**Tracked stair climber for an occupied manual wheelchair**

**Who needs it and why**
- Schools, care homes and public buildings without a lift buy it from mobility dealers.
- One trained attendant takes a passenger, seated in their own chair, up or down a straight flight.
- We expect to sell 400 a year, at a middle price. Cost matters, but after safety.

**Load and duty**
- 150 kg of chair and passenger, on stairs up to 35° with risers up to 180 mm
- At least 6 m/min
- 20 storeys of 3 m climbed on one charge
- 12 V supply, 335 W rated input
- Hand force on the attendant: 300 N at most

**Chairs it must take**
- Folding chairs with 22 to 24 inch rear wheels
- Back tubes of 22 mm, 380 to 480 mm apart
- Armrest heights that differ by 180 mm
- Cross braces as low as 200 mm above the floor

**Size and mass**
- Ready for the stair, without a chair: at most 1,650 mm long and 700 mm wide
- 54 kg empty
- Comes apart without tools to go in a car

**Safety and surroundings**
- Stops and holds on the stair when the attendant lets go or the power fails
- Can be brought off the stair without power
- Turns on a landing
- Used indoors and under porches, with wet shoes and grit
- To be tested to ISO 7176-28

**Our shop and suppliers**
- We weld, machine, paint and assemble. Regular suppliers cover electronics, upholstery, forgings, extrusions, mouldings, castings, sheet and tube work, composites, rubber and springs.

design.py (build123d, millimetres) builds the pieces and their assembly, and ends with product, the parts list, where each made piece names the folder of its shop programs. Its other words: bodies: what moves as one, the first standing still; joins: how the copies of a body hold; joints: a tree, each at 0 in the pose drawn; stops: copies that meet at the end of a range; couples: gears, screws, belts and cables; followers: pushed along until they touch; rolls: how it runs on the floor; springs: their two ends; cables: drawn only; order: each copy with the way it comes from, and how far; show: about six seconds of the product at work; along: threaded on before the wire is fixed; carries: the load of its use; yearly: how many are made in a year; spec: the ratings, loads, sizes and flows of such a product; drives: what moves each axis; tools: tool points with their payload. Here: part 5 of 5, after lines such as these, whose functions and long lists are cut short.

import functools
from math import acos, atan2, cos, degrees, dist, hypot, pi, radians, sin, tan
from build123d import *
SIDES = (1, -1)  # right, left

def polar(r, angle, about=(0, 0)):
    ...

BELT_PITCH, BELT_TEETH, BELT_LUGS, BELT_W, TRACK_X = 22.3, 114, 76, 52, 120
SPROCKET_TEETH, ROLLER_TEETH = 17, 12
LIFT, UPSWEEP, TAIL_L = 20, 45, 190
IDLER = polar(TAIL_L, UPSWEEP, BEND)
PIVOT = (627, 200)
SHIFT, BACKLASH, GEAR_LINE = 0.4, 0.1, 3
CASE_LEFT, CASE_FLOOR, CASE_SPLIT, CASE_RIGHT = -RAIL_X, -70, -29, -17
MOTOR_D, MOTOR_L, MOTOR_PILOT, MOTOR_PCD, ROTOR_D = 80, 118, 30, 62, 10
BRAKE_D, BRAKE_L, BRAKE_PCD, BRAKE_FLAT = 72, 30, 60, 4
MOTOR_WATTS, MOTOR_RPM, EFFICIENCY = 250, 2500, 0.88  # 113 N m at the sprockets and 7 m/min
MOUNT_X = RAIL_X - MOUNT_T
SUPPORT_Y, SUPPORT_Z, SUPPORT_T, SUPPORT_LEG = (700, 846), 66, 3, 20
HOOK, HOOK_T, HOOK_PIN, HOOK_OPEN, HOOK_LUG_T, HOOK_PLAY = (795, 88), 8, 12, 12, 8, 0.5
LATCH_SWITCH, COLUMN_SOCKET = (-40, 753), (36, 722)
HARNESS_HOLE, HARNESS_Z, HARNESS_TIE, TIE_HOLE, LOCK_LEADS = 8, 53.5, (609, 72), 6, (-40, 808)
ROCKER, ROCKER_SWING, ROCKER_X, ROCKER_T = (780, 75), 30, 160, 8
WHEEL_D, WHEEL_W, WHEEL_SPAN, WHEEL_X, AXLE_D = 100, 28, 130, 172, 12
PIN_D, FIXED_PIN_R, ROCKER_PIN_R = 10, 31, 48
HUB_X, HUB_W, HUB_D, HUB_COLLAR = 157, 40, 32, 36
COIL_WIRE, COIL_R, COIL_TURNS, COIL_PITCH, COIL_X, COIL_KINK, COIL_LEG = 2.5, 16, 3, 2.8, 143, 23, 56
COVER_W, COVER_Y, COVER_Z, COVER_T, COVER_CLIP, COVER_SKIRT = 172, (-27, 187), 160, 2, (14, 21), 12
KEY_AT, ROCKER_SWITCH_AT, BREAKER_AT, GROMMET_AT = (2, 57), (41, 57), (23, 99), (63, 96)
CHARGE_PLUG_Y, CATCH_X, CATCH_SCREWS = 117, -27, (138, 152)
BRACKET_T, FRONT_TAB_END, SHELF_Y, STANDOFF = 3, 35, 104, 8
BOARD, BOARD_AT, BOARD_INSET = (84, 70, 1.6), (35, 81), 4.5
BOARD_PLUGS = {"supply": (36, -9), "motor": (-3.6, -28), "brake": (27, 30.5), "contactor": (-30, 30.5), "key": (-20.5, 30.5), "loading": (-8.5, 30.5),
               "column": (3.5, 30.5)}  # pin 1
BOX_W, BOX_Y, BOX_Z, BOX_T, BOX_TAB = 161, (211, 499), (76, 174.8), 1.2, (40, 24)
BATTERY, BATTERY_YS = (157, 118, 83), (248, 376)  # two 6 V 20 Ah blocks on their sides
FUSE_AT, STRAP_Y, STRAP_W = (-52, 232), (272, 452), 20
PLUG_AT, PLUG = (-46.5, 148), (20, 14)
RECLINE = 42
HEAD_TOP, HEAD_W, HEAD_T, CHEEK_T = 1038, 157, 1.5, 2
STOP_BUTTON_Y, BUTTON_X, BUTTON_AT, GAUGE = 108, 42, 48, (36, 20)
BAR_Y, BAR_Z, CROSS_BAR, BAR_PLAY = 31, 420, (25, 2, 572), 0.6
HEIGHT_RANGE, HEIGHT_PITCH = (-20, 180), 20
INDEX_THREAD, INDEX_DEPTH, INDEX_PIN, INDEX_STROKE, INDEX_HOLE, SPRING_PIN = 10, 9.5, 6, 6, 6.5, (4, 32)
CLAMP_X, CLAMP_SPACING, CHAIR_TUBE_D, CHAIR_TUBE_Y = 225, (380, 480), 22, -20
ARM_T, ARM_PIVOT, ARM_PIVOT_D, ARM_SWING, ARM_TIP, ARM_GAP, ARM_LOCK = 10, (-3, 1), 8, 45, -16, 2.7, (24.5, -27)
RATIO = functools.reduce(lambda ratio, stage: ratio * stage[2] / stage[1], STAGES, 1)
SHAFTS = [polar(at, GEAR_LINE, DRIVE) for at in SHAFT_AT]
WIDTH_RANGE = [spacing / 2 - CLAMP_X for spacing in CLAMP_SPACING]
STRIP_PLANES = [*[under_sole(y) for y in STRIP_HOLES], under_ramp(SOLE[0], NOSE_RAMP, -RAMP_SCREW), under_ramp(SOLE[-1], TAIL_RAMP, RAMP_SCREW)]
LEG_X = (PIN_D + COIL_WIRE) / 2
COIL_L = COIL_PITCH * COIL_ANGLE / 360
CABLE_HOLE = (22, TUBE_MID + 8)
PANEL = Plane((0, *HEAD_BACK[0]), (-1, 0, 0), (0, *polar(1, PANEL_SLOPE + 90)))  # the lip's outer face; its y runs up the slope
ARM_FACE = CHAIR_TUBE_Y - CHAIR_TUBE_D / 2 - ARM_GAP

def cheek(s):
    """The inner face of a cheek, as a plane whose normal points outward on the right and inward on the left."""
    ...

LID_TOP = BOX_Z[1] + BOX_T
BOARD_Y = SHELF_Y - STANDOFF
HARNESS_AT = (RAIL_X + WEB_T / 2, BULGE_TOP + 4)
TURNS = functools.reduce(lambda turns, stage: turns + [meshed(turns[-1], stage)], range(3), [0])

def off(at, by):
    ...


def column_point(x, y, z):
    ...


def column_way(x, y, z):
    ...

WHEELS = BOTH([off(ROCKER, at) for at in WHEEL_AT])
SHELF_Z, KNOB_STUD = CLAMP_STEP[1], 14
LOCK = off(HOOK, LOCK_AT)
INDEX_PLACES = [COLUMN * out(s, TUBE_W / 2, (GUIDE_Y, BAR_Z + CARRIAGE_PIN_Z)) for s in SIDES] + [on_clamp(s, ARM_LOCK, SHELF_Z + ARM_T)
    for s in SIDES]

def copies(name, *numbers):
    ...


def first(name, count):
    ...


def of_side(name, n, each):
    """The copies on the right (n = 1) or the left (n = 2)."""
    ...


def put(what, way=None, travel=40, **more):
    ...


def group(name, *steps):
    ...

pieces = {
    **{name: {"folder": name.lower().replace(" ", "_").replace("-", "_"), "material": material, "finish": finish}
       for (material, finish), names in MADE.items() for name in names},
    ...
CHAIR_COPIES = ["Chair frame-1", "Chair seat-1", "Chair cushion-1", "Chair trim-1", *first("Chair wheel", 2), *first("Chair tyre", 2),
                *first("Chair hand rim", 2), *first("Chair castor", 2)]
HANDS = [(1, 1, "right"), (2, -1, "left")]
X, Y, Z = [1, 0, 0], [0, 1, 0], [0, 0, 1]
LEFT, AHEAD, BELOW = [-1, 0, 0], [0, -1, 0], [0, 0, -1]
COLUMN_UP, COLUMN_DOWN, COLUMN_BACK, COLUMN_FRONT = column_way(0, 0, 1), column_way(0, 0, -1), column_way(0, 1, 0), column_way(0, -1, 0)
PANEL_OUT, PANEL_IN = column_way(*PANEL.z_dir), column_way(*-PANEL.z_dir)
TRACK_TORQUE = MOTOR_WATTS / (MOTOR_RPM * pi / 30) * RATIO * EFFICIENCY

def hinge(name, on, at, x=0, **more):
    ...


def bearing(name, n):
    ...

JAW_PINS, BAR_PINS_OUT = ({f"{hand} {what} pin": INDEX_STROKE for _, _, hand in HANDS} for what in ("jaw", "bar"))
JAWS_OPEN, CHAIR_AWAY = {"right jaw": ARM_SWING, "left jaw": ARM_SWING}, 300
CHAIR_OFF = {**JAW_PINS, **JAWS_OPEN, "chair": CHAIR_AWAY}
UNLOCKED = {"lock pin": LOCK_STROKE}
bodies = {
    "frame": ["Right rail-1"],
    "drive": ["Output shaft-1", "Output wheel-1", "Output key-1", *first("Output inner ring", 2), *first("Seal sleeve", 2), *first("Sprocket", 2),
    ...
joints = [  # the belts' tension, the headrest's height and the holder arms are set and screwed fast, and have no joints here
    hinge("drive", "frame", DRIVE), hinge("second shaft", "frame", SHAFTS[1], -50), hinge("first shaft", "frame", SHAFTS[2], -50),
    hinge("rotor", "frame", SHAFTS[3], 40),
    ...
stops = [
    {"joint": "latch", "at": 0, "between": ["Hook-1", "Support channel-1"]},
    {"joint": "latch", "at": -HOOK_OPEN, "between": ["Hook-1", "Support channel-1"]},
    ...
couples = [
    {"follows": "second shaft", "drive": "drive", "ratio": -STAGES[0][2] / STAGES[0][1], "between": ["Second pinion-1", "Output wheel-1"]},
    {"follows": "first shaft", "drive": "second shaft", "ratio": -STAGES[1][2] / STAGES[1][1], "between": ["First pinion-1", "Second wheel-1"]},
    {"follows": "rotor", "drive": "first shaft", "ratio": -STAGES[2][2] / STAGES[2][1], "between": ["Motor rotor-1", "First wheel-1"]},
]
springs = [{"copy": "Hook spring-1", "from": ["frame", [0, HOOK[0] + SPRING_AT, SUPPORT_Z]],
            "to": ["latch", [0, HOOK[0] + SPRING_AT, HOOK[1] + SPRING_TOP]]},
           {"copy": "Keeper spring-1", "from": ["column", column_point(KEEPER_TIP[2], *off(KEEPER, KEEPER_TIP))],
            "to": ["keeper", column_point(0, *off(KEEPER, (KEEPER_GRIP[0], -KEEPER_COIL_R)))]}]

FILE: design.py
joins = [
    ["Output wheel-1", "Output shaft-1", "press"], ["Second wheel-1", "Second pinion-1", "press"], ["First wheel-1", "First pinion-1", "press"],
    ["Brake disc-1", "Motor rotor-1", "press"],
    *[[dowel, "Gear case-1", "press"] for dowel in first("Case dowel", 2)],
    ["Output outer ring-1", "Gear case-1", "press"],  # the other outer rings of the reducer slide in their seats
    *[[f"Gear inner ring-{n}", "Second pinion-1" if n < 3 else "First pinion-1", "press"] for n in range(1, 5)],
    *[[standoff, "Electrics bracket-1", "press"] for standoff in first("Standoff", 4)],
    *[[nut, "Battery case-1", "press"] for nut in first("Lid nut", 2)], *[[stud, "Battery case-1", "press"] for stud in first("Case stud", 2)],
    *[[f"Panel nut-{n}", "Head shell-1" if n < 3 else "Column tube-1", "press"] for n in range(1, 5)],
    *[[nut, "Electrics bracket-1", "press"] for nut in first("Cover nut", 4)], *[[nut, "Cross member-2", "press"] for nut in first("Clip nut", 2)],
    *[[pin, "Cross bar-1", "press"] for pin in first("Bar pin", 5)], ["Bar pin-1", "Carriage-1", "press"],
    *[[battery, "Battery case-1", "glue"] for battery in first("Battery", 2)],  # hook-and-loop tape, so that a block can be changed
    *[["Battery case-1", member, "rests"] for member in first("Cross member", 2)],  # the toggle catch and the clip hold it down too
    ["Charge plug-1", "Nose cover-1", "rests"],
    ["Key tag-1", "Key switch-1", "linked"], *[[clip, "Right rail-1", "clamp"] for clip in first("Harness clip", 2)],
    ["Loading switch-1", "Nose cover-1", "snap"], ["Power socket-1", "Battery case-1", "snap"], ["Charge gauge-1", "Control panel-1", "snap"],
    ["Cover grommet-1", "Nose cover-1", "snap"], ["Column grommet-1", "Sole plate-1", "snap"], ["Hook clip-1", "Hook pin-1", "snap"],
    ["Headrest pad-1", "Headrest plate-1", "glue"],
    *[[clip, "Keeper pin-1", "snap"] for clip in first("Keeper clip", 2)], ["Harness tie-1", "Mount plate-1", "press"],
    *[[grommet, "Support channel-1", "snap"] for grommet in first("Harness grommet", 2)],
    *[join for clip in first("Crank clip", 2) for join in ([clip, "Left rail-1", "clamp"], ["Hand crank-1", clip, "snap"])],
    *[[nut, "Electrics bracket-1", "press"] for nut in first("Guard nut", 2)],
    # MAG and TIG fillet welds
    ["Pedal-1", "Hook-1", "weld"], ["Sole plate-1", "Column tube-1", "weld"], ["Anchor sleeve-1", "Column tube-1", "weld"],
    ["Head shell-1", "Column tube-1", "weld"], ["Handlebar-1", "Head shell-1", "weld"], ["Headrest bracket-1", "Head shell-1", "weld"],
    ["Headrest clevis-1", "Headrest plate-1", "weld"], ["Holder spigot-1", "Column tube-1", "weld"],
]
for n, s, hand in HANDS:
    clamp = f"{hand.title()} clamp-1"
    bodies |= {
        f"{hand} idler": [f"Idler-{n}", *of_side("Idler outer ring", n, 2)],
        f"{hand} roller": [f"Hold-down roller-{n}"],
        f"{hand} rocker": [f"Rocker-{n}", f"Rocker hub-{n}", f"Rocker pin-{n}", *of_side("Rocker bush", n, 2), *of_side("Wheel axle", n, 2),
                           *of_side("Wheel washer", n, 2), *of_side("Wheel screw", n, 2)],
        f"{hand} clamp": [clamp, f"Knob screw-{n}", f"Arm screw-{n}"],
        f"{hand} jaw": [f"Clamp arm-{n}", f"Clamp pad-{n}", f"Index plunger-{n + 2}"],
        f"{hand} bar pin": [f"Index pin-{n}"],
        f"{hand} jaw pin": [f"Index pin-{n + 2}"],
    }
    joints += [
        hinge(f"{hand} idler", "frame", IDLER, s * TRACK_X), hinge(f"{hand} roller", "frame", PIVOT, s * TRACK_X),
        hinge(f"{hand} rocker", "frame", ROCKER, s * (HUB_X + HUB_W / 2), range=[-ROCKER_SWING, ROCKER_SWING]),
        {"name": f"{hand} clamp", "type": "slide", "on": "clamp bar", "moves": f"{hand} clamp", "at": column_point(s * CLAMP_X, BAR_Y, BAR_Z),
         "axis": [s, 0, 0], "range": WIDTH_RANGE, "after": CHAIR_OFF,
         "holds_by": [f"Knob screw-{n}", "Cross bar-1"]},
        {"name": f"{hand} jaw", "type": "hinge", "on": f"{hand} clamp", "moves": f"{hand} jaw",
         "at": column_point(s * (CLAMP_X + ARM_PIVOT[0]), ARM_PIVOT[1], BAR_Z + SHELF_Z + ARM_T / 2), "axis": column_way(0, 0, s),
         "range": [0, ARM_SWING], "after": {f"{hand} jaw pin": INDEX_STROKE}, "holds_by": [f"Index pin-{n + 2}", clamp]},
        *[{"name": f"{hand} {what} pin", "type": "slide", "on": on, "moves": f"{hand} {what} pin", "at": list(place.position),
           "axis": list(Plane(place).z_dir), "range": [0, INDEX_STROKE]}
          for what, on, place in (("bar", "clamp bar", INDEX_PLACES[n - 1]), ("jaw", f"{hand} jaw", INDEX_PLACES[n + 1]))],
    ]
    for k, end in ((2 * n - 1, "rear"), (2 * n, "front")):
        bodies[f"{hand} {end} wheel"] = [f"Travel wheel-{k}", f"Travel tyre-{k}"]
        joints.append(hinge(f"{hand} {end} wheel", f"{hand} rocker", WHEELS[k - 1][1], s * (WHEEL_X + WHEEL_W / 2)))
    stops += [
        *[{"joint": f"{hand} rocker", "at": at, "between": [f"Rocker-{n}", f"Fixed pin-{n}"]} for at in (-ROCKER_SWING, ROCKER_SWING)],
        *[{"joint": f"{hand} clamp", "at": at, "between": [clamp, pin]} for at, pin in zip(WIDTH_RANGE, copies("Bar pin", 2 * n, 2 * n + 1))],
        *[{"joint": f"{hand} jaw", "at": at, "between": [f"Clamp arm-{n}", clamp]} for at in (0, ARM_SWING)],
    ]
    couples += [
        {"follows": f"{hand} idler", "drive": "drive", "between": [f"Idler-{n}", f"Sprocket-{n}"], "belt": f"Track-{n}"},
        {"follows": f"{hand} roller", "drive": "drive", "between": [f"Hold-down roller-{n}", f"Sprocket-{n}"], "belt": f"Track-{n}", "crossed": True},
    ]
    legs = (s * COIL_X, s * (COIL_X + COIL_L))[::s]
    springs.append({"copy": f"Centring spring-{n}", "from": ["frame", [legs[0], *off(ROCKER, (LEG_X, FIXED_PIN_R))]],
                    "to": [f"{hand} rocker", [legs[1], *off(ROCKER, (-LEG_X, ROCKER_PIN_R))]], "window": True})
    joins += [
        [f"Output inner ring-{n}", "Output shaft-1", "press"],
        [f"Shaft seal-{n}", f"{hand.title()} rail-1", "press"],
        *[[ring, f"Idler-{n}", "press"] for ring in of_side("Idler outer ring", n, 2)],
        *[[bush, f"Rocker hub-{n}", "press"] for bush in of_side("Rocker bush", n, 2)], [f"Holder nut-{n}", f"Foot plate-{n}", "press"],
        [f"Rocker pin-{n}", f"Rocker-{n}", "press"], [f"Fixed pin-{n}", f"Rocker base-{n}", "press"],
        [f"Fixed pin-{n}", f"Spring plate-{n}", "press"],
        [f"Bar plug-{n}", "Cross bar-1", "press"], [f"Grip-{n}", "Handlebar-1", "press"], [f"Holder sleeve-{n}", f"Holder arm-{n}", "press"],
        [f"Clamp pad-{n}", f"Clamp arm-{n}", "glue"],
        *[[axle, f"Rocker-{n}", "weld"] for axle in of_side("Wheel axle", n, 2)], [f"Rocker hub-{n}", f"Rocker-{n}", "weld"],
        [f"Spring plate-{n}", f"Stub shaft-{n}", "weld"],
        [f"Stub shaft-{n}", f"Rocker base-{n}", "weld"], [f"Mount plate-{n}", "Support channel-1", "weld"],
        [f"Mount plate-{n}", "Stop angle-1", "weld"], [f"Hook lug-{n}", "Support channel-1", "weld"],
        *[[f"Foot plate-{n}", part, "weld"] for part in ("Sole plate-1", "Foot cover-1", "Latch bar-1", "Latch bar-2", "Holder spigot-1")],
        [f"Holder arm-{n}", f"Holder sector-{n}", "weld"], [f"Guide lug-{n}", "Column tube-1", "weld"],
        [f"Tension nut-{n}", f"Tension slider-{n}", "weld"],
        *[[f"Head cheek-{n}", part, "weld"] for part in ("Head shell-1", "Column tube-1", "Handlebar-1")],
    ]


def both_sides(steps):
    """steps(n, outward, inward) for the right side, then the left."""
    return [step for n, s, _ in HANDS for step in steps(n, [s, 0, 0], [-s, 0, 0])]


def keyed(name, shaft, stage, way, *steps):
    return group(name, put(shaft), put(f"{name.title()} key-1", [0, *polar(1, TURNS[stage])], 10), put(f"{name.title()} wheel-1", way, 110), *steps)


def cheek_way(s, way=1):
    return column_way(*cheek(s).z_dir * s * way)


order = [
    put("Gear case-1"), put(first("Case dowel", 2), LEFT, 20),
    put(["Motor-1", "Motor rotor-1"], X), put(first("Motor screw", 4), LEFT), put(["Brake-1", "Brake disc-1", "Brake lever-1"], X),
    put(first("Brake screw", 3), X, 50),
    # the countershafts' bearings are pressed on by their inner rings; the three shafts are meshed in a nest and slide into the case together
    keyed("output", "Output shaft-1", 0, LEFT),
    keyed("first", "First pinion-1", 2, X, put(bearing("Gear", 3), X, 15), put(bearing("Gear", 4), LEFT, 15)),
    keyed("second", "Second pinion-1", 1, LEFT, put(bearing("Gear", 1), X, 15), put(bearing("Gear", 2), LEFT, 15)),
    group("gears", put("@second"), put("@first", [0, *polar(1, GEAR_LINE)], 60), put("@output", [0, *polar(-1, GEAR_LINE)], 60)),
    put("@gears", LEFT, 180), put("Gear cover-1", LEFT, 120),
    put(first("Case screw", 2), X, 130), put(copies("Case screw", 6, 7, 8), X),
    put(bearing("Output", 1), X, 70), put(bearing("Output", 2), LEFT, 70),
    group("electrics", put("Electrics bracket-1"), put(first("Cover nut", 4), BELOW, 8), put(first("Guard nut", 2), Z, 8), put(first("Standoff", 4), Y, 15),
          put("Control board-1", AHEAD), put(first("Board screw", 4), AHEAD, 15)),
    put("@electrics", X, 170), put("Contactor-1", BELOW, 70), put(copies("Case screw", 3, 4, 5), X),
    put("Splash guard-1", BELOW, 130), put(first("Guard screw", 2), BELOW),
    group("mount", put("Support channel-1"), put(first("Hook lug", 2), Z), put("Mount plate-1", X), put("Stop angle-1", LEFT),
          put("Mount plate-2", LEFT),
          put(["Latch switch-1", "Latch plunger-1"], BELOW), put("Small locknut-1", Z), put("Column socket-1", Z), put("Medium locknut-1", BELOW),
          group("lock switch", put(["Lock switch-1", "Lock plunger-1"]), put("Small locknut-4", X, 15)), put("@lock switch", LEFT, 15),
          put("Harness grommet-1", AHEAD, 10), put("Harness grommet-2", Z, 10), put("Harness tie-1", LEFT, 10)),
    *both_sides(lambda n, outward, inner: [
        group(f"rail {n}", put(("Right rail-1", "Left rail-1")[n - 1]), put(f"Wear strip-{n}", BELOW),
              *[put(screw, [0, p.z_dir.X, p.z_dir.Y], 20) for screw, p in zip(of_side("Strip screw", n, len(STRIP_PLANES)), STRIP_PLANES)],
              put(f"Shaft seal-{n}", inner, 15)),
        put(f"@rail {n}", outward, 100), put(of_side("Ear screw", n, 4), outward)]),
    group("rear member", put("Cross member-2"), put(first("Clip nut", 2), AHEAD, 8)), put("@rear member", Z, 120), put("Cross member-1", Z, 120),
    put(first("Harness clip", 2), Z), put(first("Crank clip", 2), Z), put("Hand crank-1", Z, 60), put("@mount", Z, 220),
    *both_sides(lambda n, outward, inner: [
        put(of_side("Cross screw", n, 4), outward), put(of_side("Cross nut", n, 4), inner, 20), put(of_side("Mount washer", n, 2), outward),
        put(of_side("Mount screw", n, 2), outward),
        put(f"Seal sleeve-{n}", outward, 60), put(f"Sprocket key-{n}", Y, 10), put(f"Sprocket-{n}", outward, 70), put(f"End washer-{n}", outward),
        put(f"End bolt-{n}", outward),
        group(f"idler {n}", put(f"Idler-{n}"), put(bearing("Idler", 2 * n - 1), inner), put(f"Idler spacer-{n}", outward, 60),
              put(bearing("Idler", 2 * n), outward), put(f"Idler shaft-{n}", inner, 60),
              put(f"Bearing washer-{n}", outward), put(f"Bearing screw-{n}", outward)),
        put(f"@idler {n}", outward, 80), group(f"slider {n}", put(f"Tension slider-{n}"), put(f"Tension nut-{n}", inner)), put(f"@slider {n}", inner),
        put(f"Idler washer-{n}", inner, 30), put(f"Idler nut-{n}", inner, 30), put(f"Tension bolt-{n}", [0, *polar(1, UPSWEEP)], 50),
        group(f"stub {n}", put(f"Rocker base-{n}"), put(f"Stub shaft-{n}", outward), put(f"Spring plate-{n}", outward, 60),
              put(f"Fixed pin-{n}", outward, 60)),
        put(f"@stub {n}", outward, 80), put(of_side("Mount washer", n + 2, 2), outward), put(of_side("Rocker screw", n, 2), outward),
        put(f"Track-{n}", in_place="wound"),  # the endless belt is slipped on from the side with the idler slack
        put(f"Sprocket flange-{n}", outward), put(of_side("Flange screw", n, 4), outward),
        put(f"Centring spring-{n}", outward, 50),
        group(f"rocker {n}", put(f"Rocker-{n}"), put(of_side("Wheel axle", n, 2), outward), put(f"Rocker hub-{n}", inner),
              put(f"Rocker pin-{n}", inner), put(f"Rocker bush-{2 * n - 1}", inner), put(f"Rocker bush-{2 * n}", outward),
              *[put([f"Travel wheel-{k}", f"Travel tyre-{k}"], outward) for k in (2 * n - 1, 2 * n)], put(of_side("Wheel washer", n, 2), outward),
              put(of_side("Wheel screw", n, 2), outward)),
        put(f"@rocker {n}", outward, 70), put(f"End washer-{n + 4}", outward), put(f"End bolt-{n + 4}", outward)]),
    group("nose", put("Nose cover-1"), put("Key switch-1", Z), put("Key locknut-1", BELOW), put(["Loading switch-1", "Loading paddle-1"], Z),
          put(["Breaker-1", "Cover grommet-1"], Z), put("Small locknut-2", BELOW), put("Toggle catch-1", Z),
          put(copies("Catch screw", 1, 2), Z), put(copies("Catch nut", 1, 2), BELOW)),
    group("battery", put("Battery case-1"), put(first("Case stud", 2), Z, 10), put(first("Lid nut", 2), path=[[0, 0, -10], [40, 0, 0], [0, 0, 40]]),
          put("Catch keeper-1", AHEAD), put(copies("Catch screw", 3, 4), AHEAD), put(copies("Catch nut", 3, 4), Y, 10), put("Power socket-1", AHEAD),
          put("Battery-2", path=[[0, -60, 0], [0, 0, 120]]), put("Battery-1", Z, 120),
          group("lid", put("Battery lid-1"), put("Fuse holder-1", Z, 50), put("Small locknut-3", BELOW, 50), put("Carrying strap-1", Z),
                put(first("Strap cap", 2), Z), put(first("Strap screw", 2), Z), put(first("Strap nut", 2), BELOW)),
          put("@lid", Z, 50), put(first("Lid screw", 2), Z)),
    put("@battery", Z, 150), put("Battery clip-1", Z, 150), put(first("Clip screw", 2), Y, 15), put("Power plug-1", AHEAD, 20), put("@nose", Z, 60),
    put(first("Cover screw", 4), Z), put("Charge plug-1", Z),
    put("Key tag-1", in_place="opened"),
    group("column", put("Column tube-1"), put(copies("Panel nut", 3, 4), COLUMN_FRONT, 8), put("Anchor sleeve-1", X, 100),
          put("Sole plate-1", COLUMN_DOWN), put(first("Guide lug", 2), COLUMN_FRONT), put("Foot plate-1", X), put("Foot plate-2", LEFT),
          put(first("Latch bar", 2), X, 160),
          put("Holder spigot-1", X, 260), put("Foot cover-1", COLUMN_FRONT, 150),
          group("head", put("Head shell-1"), put(first("Panel nut", 2), PANEL_IN, 8), put("Handlebar-1", COLUMN_DOWN, 220),
                put("Headrest bracket-1", COLUMN_FRONT)),
          put("@head", COLUMN_UP), put(first("Head cheek", 2), COLUMN_BACK, 100), put("Column grommet-1", COLUMN_DOWN, 15),
          *both_sides(lambda n, outward, inner: [
              put(f"Holder nut-{n}", inner, 8),
              group(f"holder {n}", put(f"Holder arm-{n}"), put(f"Holder sector-{n}", inner, 20), put(f"Holder sleeve-{n}", outward, 100)),
              put(f"@holder {n}", outward, 60), put(f"Knob screw-{n + 2}", outward), put(f"Grip-{n}", along="Handlebar-1")]),
          put("Jaw keeper-1", COLUMN_DOWN, 130), put("Keeper spring-1", path=[column_way(0, *polar(12, 60)), column_way(0, 220, 0)]),
          put("Keeper pin-1", X, 160),
          put(first("Keeper clip", 2), COLUMN_UP, 8),
          group("clamp bar", put("Carriage-1"), put("Cross bar-1", X, 340), put(copies("Bar pin", 1, 2, 4), COLUMN_UP),
                put(first("Guide bar", 2), COLUMN_UP, 120),
                *both_sides(lambda n, outward, _: [
                    put([f"Index plunger-{n}", f"Index pin-{n}"], outward), put(("Right clamp-1", "Left clamp-1")[n - 1], outward, 100),
                    put(f"Knob screw-{n}", COLUMN_BACK),
                    put(f"Bar pin-{2 * n + 1}", COLUMN_UP), put(f"Bar plug-{n}", outward)])),
          put("@clamp bar", COLUMN_FRONT, 120), put(copies("Guide bolt", 1, 2), COLUMN_DOWN, 17), put(copies("Guide bolt", 3, 4), COLUMN_UP),
          put("Stop button-1", COLUMN_UP, 50), put("Medium locknut-2", COLUMN_DOWN), put("Slope gauge-1", cheek_way(-1)),
          put("Column nut-2", cheek_way(-1, -1), 15), put("Belt washer-1", cheek_way(1)),
          put(["Safety belt-1", "Belt tongue-1", "Belt anchor-1"], COLUMN_BACK, 100), put("Belt screw-1", cheek_way(1)),
          put("Belt washer-3", cheek_way(1, -1), 15), put("Column nut-1", cheek_way(1, -1), 15), put("Belt washer-2", LEFT),
          put(["Buckle strap-1", "Buckle-1", "Belt anchor-2"], COLUMN_BACK, 100), put("Belt bolt-1", LEFT, 120), put("Column nut-3", X, 20),
          group("panel", put("Control panel-1"), put([*first("Run button", 2), "Charge gauge-1"], PANEL_OUT, 50),
                put(first("Button locknut", 2), PANEL_IN)),
          put("@panel", PANEL_OUT, 60), put(copies("Panel screw", 1, 2), PANEL_OUT), put(copies("Panel screw", 3, 4), COLUMN_BACK),
          put("Headrest spacer-1", COLUMN_FRONT),
          group("headrest", put("Headrest plate-1"), put("Headrest clevis-1", COLUMN_BACK), put("Headrest pad-1", COLUMN_FRONT)),
          put("@headrest", COLUMN_FRONT), put("Headrest bolt-1", LEFT, 80), put("Knob nut-1", X)),
    put("@column", Z, 300, turn={"at": [0, *PIVOT], "axis": X, "angle": RECLINE}), put("Column plug-1", path=[[0, 0, 40], [0, 260, 0]]),
    put("Pivot shaft-1", X, 260),
    *both_sides(lambda n, outward, _: [put(f"Roller spacer-{n}", outward, 80), put(f"Hold-down roller-{n}", outward, 70),
                                       put(f"End washer-{n + 2}", outward), put(f"End bolt-{n + 2}", outward)]),
    group("hook", put("Hook-1"), put("Pedal-1", Z), put("Hook spring-1", BELOW)), put("@hook", Y, 220), put("Hook pin-1", X, 30),
    put("Hook clip-1", BELOW, 9), put("Spring seat screw-1", BELOW, 20), put(["Lock body-1", "Lock pin-1"], X, 22),
    put(CHAIR_COPIES, COLUMN_FRONT, 600),
    *both_sides(lambda n, outward, _: [
        group(f"jaw {n}", put(f"Clamp arm-{n}"), put(f"Clamp pad-{n}", COLUMN_BACK, 10)),
        put(f"@jaw {n}", outward, 70), put(f"Arm screw-{n}", COLUMN_UP), put([f"Index plunger-{n + 2}", f"Index pin-{n + 2}"], COLUMN_UP)]),
]


def lead(d, colour, *corners, bodies=()):
    """A cable through corners, each rounded to over three diameters; bodies names those of the last corners that aren't on the frame."""
    points, owners = [Vector(p) for p in corners], ["frame"] * (len(corners) - len(bodies)) + list(bodies)
    ways = [(b - a).normalized() for a, b in zip(points, points[1:])]
    through = [(owners[0], points[0], ways[0])]
    for owner, corner, a, b in zip(owners[1:], points[1:], ways, ways[1:]):
        reach = 3.25 * d * tan(radians(a.get_angle(b)) / 2) + 0.5
        through += [(owner, corner - a * reach, a), (owner, corner + b * reach, b)]
    through.append((owners[-1], points[-1], ways[-1]))
    return {"d": d, "finish": f"{colour} plastic",
            "through": [[owner, [round(v, 1) for v in point], [round(v, 3) for v in way]] for owner, point, way in through]}


def from_board(plug, pin, y):
    """A pin of a plug on the control board, and the point straight in front of it at y."""
    (u, v), pitch = BOARD_PLUGS[plug], {"supply": (0, 7.2), "motor": (7.2, 0)}.get(plug, (2.5, 0))
    x, z = BOARD_AT[0] + u + (pin - 1) * pitch[0], BOARD_AT[1] + v + (pin - 1) * pitch[1]
    return (x, BOARD_Y - BOARD[2] - 1, z), (x, y, z)


def head_lead(colour, *corners):
    return lead(SIGNAL_WIRE, colour, *[column_point(*p) for p in corners], bodies=["column"] * len(corners))


# Supply: two 6 V 20 Ah blocks in series, 12 V, through the slow 40 A fuse, the power plug and the 35 A breaker, in 4 mm2. The motor takes 27 A at
#   its rated torque; the steepest stair asks 103 N m and 25 A, with a friction of 0.2 between the belts' nylon-faced teeth and their guides.
# Power rail: breaker - contactor - J1 of the board - transistor bridge - J2 - motor. The controller ramps it up in 0.6 s and down in 0.3 s, and
#   limits it to 40 A, the peak torque, by a shunt and its amplifier (50 mV/A). The contactor closes before the ramp and opens after it.
# Control rail: 12 V, 1.2 A, breaker - J7 - fuse F1 - key switch - J4 - six-core harness - column plug - stop button - back as SAFE, which feeds
#   all that follows, so the stop button cuts the drive in every mode. Only with the column's plug out does the socket's own contact bridge it.
# Interlock: SAFE - latch switch, which changes over:
#   reclined, through the lock switch (hook shut and pinned) to the run buttons - J4; each is fed through the other's NC contact;
#   upright or without the column, to J4 - J5 - loading switch. The charge gauge lies across the column's rail.
# Brake (0.8 A, J3) and contactor (0.15 A, J6): from SAFE, never from the motor, each through a transistor of the controller's and both through
#   one that only a held button keeps on. They drop at once with key or stop button, and 0.4 s after a button is let go, whatever else has stuck.
#   If fuse, breaker or plug opens on the way down, the motor drives the rail over 15.6 V; that shuts the same transistor and latches a fault.
# Without power: the brake's lever is held out and the hand crank, which is clipped to the left rail, turns the motor's tail with 9 N at most.
# Charging: 2 A, by the two white leads, to the minus of J1 and through the key switch's off contact and F1, so it can't drive while it charges.
POWER_WIRE, CHARGE_WIRE, SIGNAL_WIRE, HARNESS = 4.2, 3.2, 1.8, 5
TERMINAL_X, TERMINAL_Z, OVER_BATTERY = 64, BOX_Z[0] + BOX_T + BATTERY[2] - 30, BOX_Z[1] - 6
TERMINAL_YS, PLUG_BACK, CONTACTOR_TOP = [y - 5 for y in BATTERY_YS], BOX_Y[0] - 36, CASE_RIGHT + BRACKET_T + 28
cables = [
    lead(POWER_WIRE, "blue", (-TERMINAL_X, TERMINAL_YS[0], TERMINAL_Z), (-TERMINAL_X, TERMINAL_YS[0], OVER_BATTERY),
         (TERMINAL_X, TERMINAL_YS[1], OVER_BATTERY), (TERMINAL_X, TERMINAL_YS[1], TERMINAL_Z)),
    lead(POWER_WIRE, "red", (TERMINAL_X - 6, TERMINAL_YS[0], TERMINAL_Z - 1), (10, 240, 118), (*FUSE_AT, 118), (*FUSE_AT, LID_TOP - 38)),
    lead(POWER_WIRE, "red", (FUSE_AT[0] + 5, 234, 166), (-10, 236, 166), (-10, 219, 142), (PLUG_AT[0] + PLUG[0] / 2, 219, 142)),
    lead(POWER_WIRE, "black", (-TERMINAL_X, TERMINAL_YS[1], TERMINAL_Z), (-TERMINAL_X, TERMINAL_YS[1], OVER_BATTERY), (-74, 220, OVER_BATTERY + 2),
         (-74, 220, 142), (PLUG_AT[0] - PLUG[0] / 2, 220, 142)),
    lead(POWER_WIRE, "red", (PLUG_AT[0] + 4, PLUG_BACK, PLUG_AT[1]), (PLUG_AT[0] + 4, BREAKER_AT[1], 147), (0, BREAKER_AT[1], 147),
         (BREAKER_AT[0] - 5, BREAKER_AT[1], 140)),
    lead(POWER_WIRE, "black", (PLUG_AT[0] - 4, PLUG_BACK, PLUG_AT[1]), (PLUG_AT[0] - 4, 84, 147), (72, 84, 147), (72, 54, 110),
         *from_board("supply", 1, 54)[::-1]),
    lead(POWER_WIRE, "red", (BREAKER_AT[0], BREAKER_AT[1] - 5, 131), (22, 56, 128), (32, 54, 62), (CONTACTOR_TOP, 54, 62)),
    lead(POWER_WIRE, "red", (CONTACTOR_TOP, 52, 47), (50, 52, 47), *from_board("supply", 2, 62)[::-1]),
    *[lead(POWER_WIRE, colour, *from_board("motor", pin, 66), (x, 66, 126), (x, 130, 134), (x, SHAFTS[3][0], SHAFTS[3][1] + MOTOR_D / 2 - 1))
      for pin, x, colour in ((1, 56, "red"), (2, 62, "black"))],
    *[lead(SIGNAL_WIRE, "yellow", *from_board("brake", pin, 80), (x, 80, z), (x, 112, z), (108, *polar(MOTOR_D / 2 + 2 * pin, 128, SHAFTS[3])),
           (116 + 4 * pin, *polar(BRAKE_D / 2, 128, SHAFTS[3]))) for pin, x, z in ((1, 66, 125), (2, 69, 127))],
    *[lead(SIGNAL_WIRE, "brown", *from_board("contactor", pin, 66), (x, 66, 68.5)) for pin, x in ((1, -2), (2, 4))],
    lead(SIGNAL_WIRE, "red", *from_board("key", 1, 80), (19, 80, 128), (BREAKER_AT[0] - 2, BREAKER_AT[1] - 5, 128)),
    *[lead(SIGNAL_WIRE, "orange", *from_board("key", pin, 76), (x, KEY_AT[1], 112), (x, KEY_AT[1], COVER_Z - 32))
      for pin, x in ((2, KEY_AT[0] - 3), (3, KEY_AT[0] + 3))],
    *[lead(SIGNAL_WIRE, "green", *from_board("loading", pin, 80), (ROCKER_SWITCH_AT[0], y, 112), (ROCKER_SWITCH_AT[0], y, COVER_Z - 28))
      for pin, y in ((1, 45), (2, 55), (3, 65))],
    *[lead(CHARGE_WIRE, "white", (GROMMET_AT[0] + dx - 1, CHARGE_PLUG_Y, COVER_Z + 5), (GROMMET_AT[0] + dx, GROMMET_AT[1], COVER_Z + 19),
           (GROMMET_AT[0] + dx, GROMMET_AT[1], 134), *rest)
      for dx, rest in ((-2, [(24, 84, 134), (KEY_AT[0] + 6, KEY_AT[1] + 6, 134)]), (2, [(76, 64, 118), *from_board("supply", 1, 64)[::-1]]))],
    lead(HARNESS, "grey", *from_board("column", 3, 58), (75, 58, 140), (75, 180, 138), (86, 215, 100),
         *[(HARNESS_AT[0], y, HARNESS_AT[1]) for y in (300, 495)], (86, 515, 95), (64, 545, 84),
         *[(MOUNT_X - 5, HARNESS_TIE[0] + dy, HARNESS_TIE[1]) for dy in (-25, 20)], (COLUMN_SOCKET[0], 680, HARNESS_Z),
         (COLUMN_SOCKET[0], COLUMN_SOCKET[1] - 7, HARNESS_Z)),
    *[lead(SIGNAL_WIRE, "orange", (LATCH_SWITCH[0] + dx, LATCH_SWITCH[1] + 20, 54), (LOCK_LEADS[0] + dx, LOCK_LEADS[1], 54),
           (LOCK_LEADS[0] + dx, LOCK_LEADS[1], 95), (-24 + dx, LOCK[0], 104), (-24 + dx, LOCK[0], LOCK[1] - 20)) for dx in (-1, 1)],
    *[lead(SIGNAL_WIRE, "orange", (COLUMN_SOCKET[0] - 7, COLUMN_SOCKET[1] + dy, 54), (0, COLUMN_SOCKET[1] + dy, 54),
           (LATCH_SWITCH[0] + 9, LATCH_SWITCH[1] + dy - 10, 54)) for dy in (-3, 0, 3)],
    lead(HARNESS, "grey", (*COLUMN_SOCKET, SUPPORT_Z + 40), (*COLUMN_SOCKET, 134), (-50, 706, 156),
         *[column_point(*p) for p in ((-52, 82, 85), (40, 80, 92), (*CABLE_HOLE, 130), (*CABLE_HOLE, 200), (22, 111, 270), (22, 111, 800),
                                      (0, 104, 900), (0, 104, HEAD_TOP - 34))],
         bodies=["column"] * 8),
    *[head_lead(colour, (s * 7, 106 + dy, 1008), (s * (26 + dy), 92, 1000), (s * (BUTTON_X + dy), 90, 974), (s * (BUTTON_X + dy), 111, 981))
      for s in SIDES for dy, colour in ((-2, "orange"), (2, "green"))],
    *[head_lead("brown", *[PANEL.from_local_coords((s * BUTTON_X, -BUTTON_AT - below, z))
                           for s, z in ((1, HEAD_T - 36), (1, -50), (-1, -50), (-1, HEAD_T - 36))]) for below in (4, 7)],
    *[head_lead(colour, (s * 4, 111, HEAD_TOP - 34), (s * 8, 111, 982), (s * 8, 131, 989)) for s, colour in zip(SIDES, ("orange", "black"))],
]

product = {
    "name": "Tracked stair climber for a manual wheelchair",
    "yearly": 400,
    "pieces": pieces,
    "bodies": bodies,
    "joins": joins,
    "joints": joints,
    "stops": stops,
    "couples": couples,
    "followers": [{"joint": "plunger", "between": ["Latch plunger-1", "Latch bar-2"], "toward": 1},
                  {"joint": "lock plunger", "between": ["Lock plunger-1", "Lock pin-1"], "toward": 1}],
    "springs": springs,
    "cables": cables,
    "carries": [  # 150 kg of chair and passenger, reclined on the floor
        {"on": first("Clamp arm", 2), "newtons": 1140, "way": COLUMN_DOWN},
        {"on": ["Right clamp-1", "Left clamp-1"], "newtons": 540, "way": COLUMN_BACK},
        {"on": first("Holder sleeve", 2), "newtons": 440, "way": COLUMN_BACK},
    ],
    "drives": [{"joint": "drive", "by": ["Motor-1", "Motor rotor-1"], "rated": round(TRACK_TORQUE), "peak": round(1.5 * TRACK_TORQUE),
                "speed": round(6 * MOTOR_RPM / RATIO), "brake": True}],
    "tools": [{"on": "Cross bar-1", "at": column_point(0, -170, 400), "payload_kg": 150}],
    # the tracks drive it, on the floor as on a stair, and the travel wheels only follow
    "rolls": {"along": AHEAD, "wheels": [[f"{hand} {end} wheel", f"Travel tyre-{2 * n - k}"] for n, _, hand in HANDS
                                         for k, end in enumerate(("front", "rear"))]},
    "order": order,
    "show": [
        {"move": {"drive": -270, "roll": -round(0.75 * SPROCKET_TEETH * BELT_PITCH)}, "seconds": 2.4, "steady": True},
        {"move": UNLOCKED, "seconds": 0.2}, {"move": {"latch": -HOOK_OPEN}, "seconds": 0.3}, {"move": {"tilt": RECLINE}, "seconds": 1.4},
        {"move": {"latch": 0}, "seconds": 0.3}, {"move": {"lock pin": 0}, "seconds": 0.2},
        {"move": JAW_PINS, "seconds": 0.2}, {"move": JAWS_OPEN, "seconds": 0.4}, {"move": {"chair": CHAIR_AWAY}, "seconds": 1},
        {"move": BAR_PINS_OUT, "seconds": 0.2}, {"move": {"clamp bar": 5 * HEIGHT_PITCH, "right clamp": -30, "left clamp": -30}, "seconds": 0.7},
        {"move": dict.fromkeys(BAR_PINS_OUT, 0), "seconds": 0.2},
    ],
    "spec": {
        "size": [1473, 635, 930], "grams": 54000, "volts": 12,
        "watts": 335,
        "loads": [  # on a stair of 35 degrees
            {"joint": "drive", "newton_metres": round(TRACK_TORQUE)},
            *[{"on": arm, "newtons": 760, "way": COLUMN_DOWN, "at": column_point(s * CLAMP_X, ARM_FACE - 7, BAR_Z + SHELF_Z + ARM_T)}
              for s, arm in zip(SIDES, first("Clamp arm", 2))],
            *[{"on": sleeve, "newtons": 305, "way": COLUMN_BACK} for sleeve in first("Holder sleeve", 2)],
            *[{"on": idler, "newtons": 1000, "way": [0, *polar(-1, UPSWEEP)]} for idler in first("Idler", 2)],  # the belts' tension
        ],
    },
}
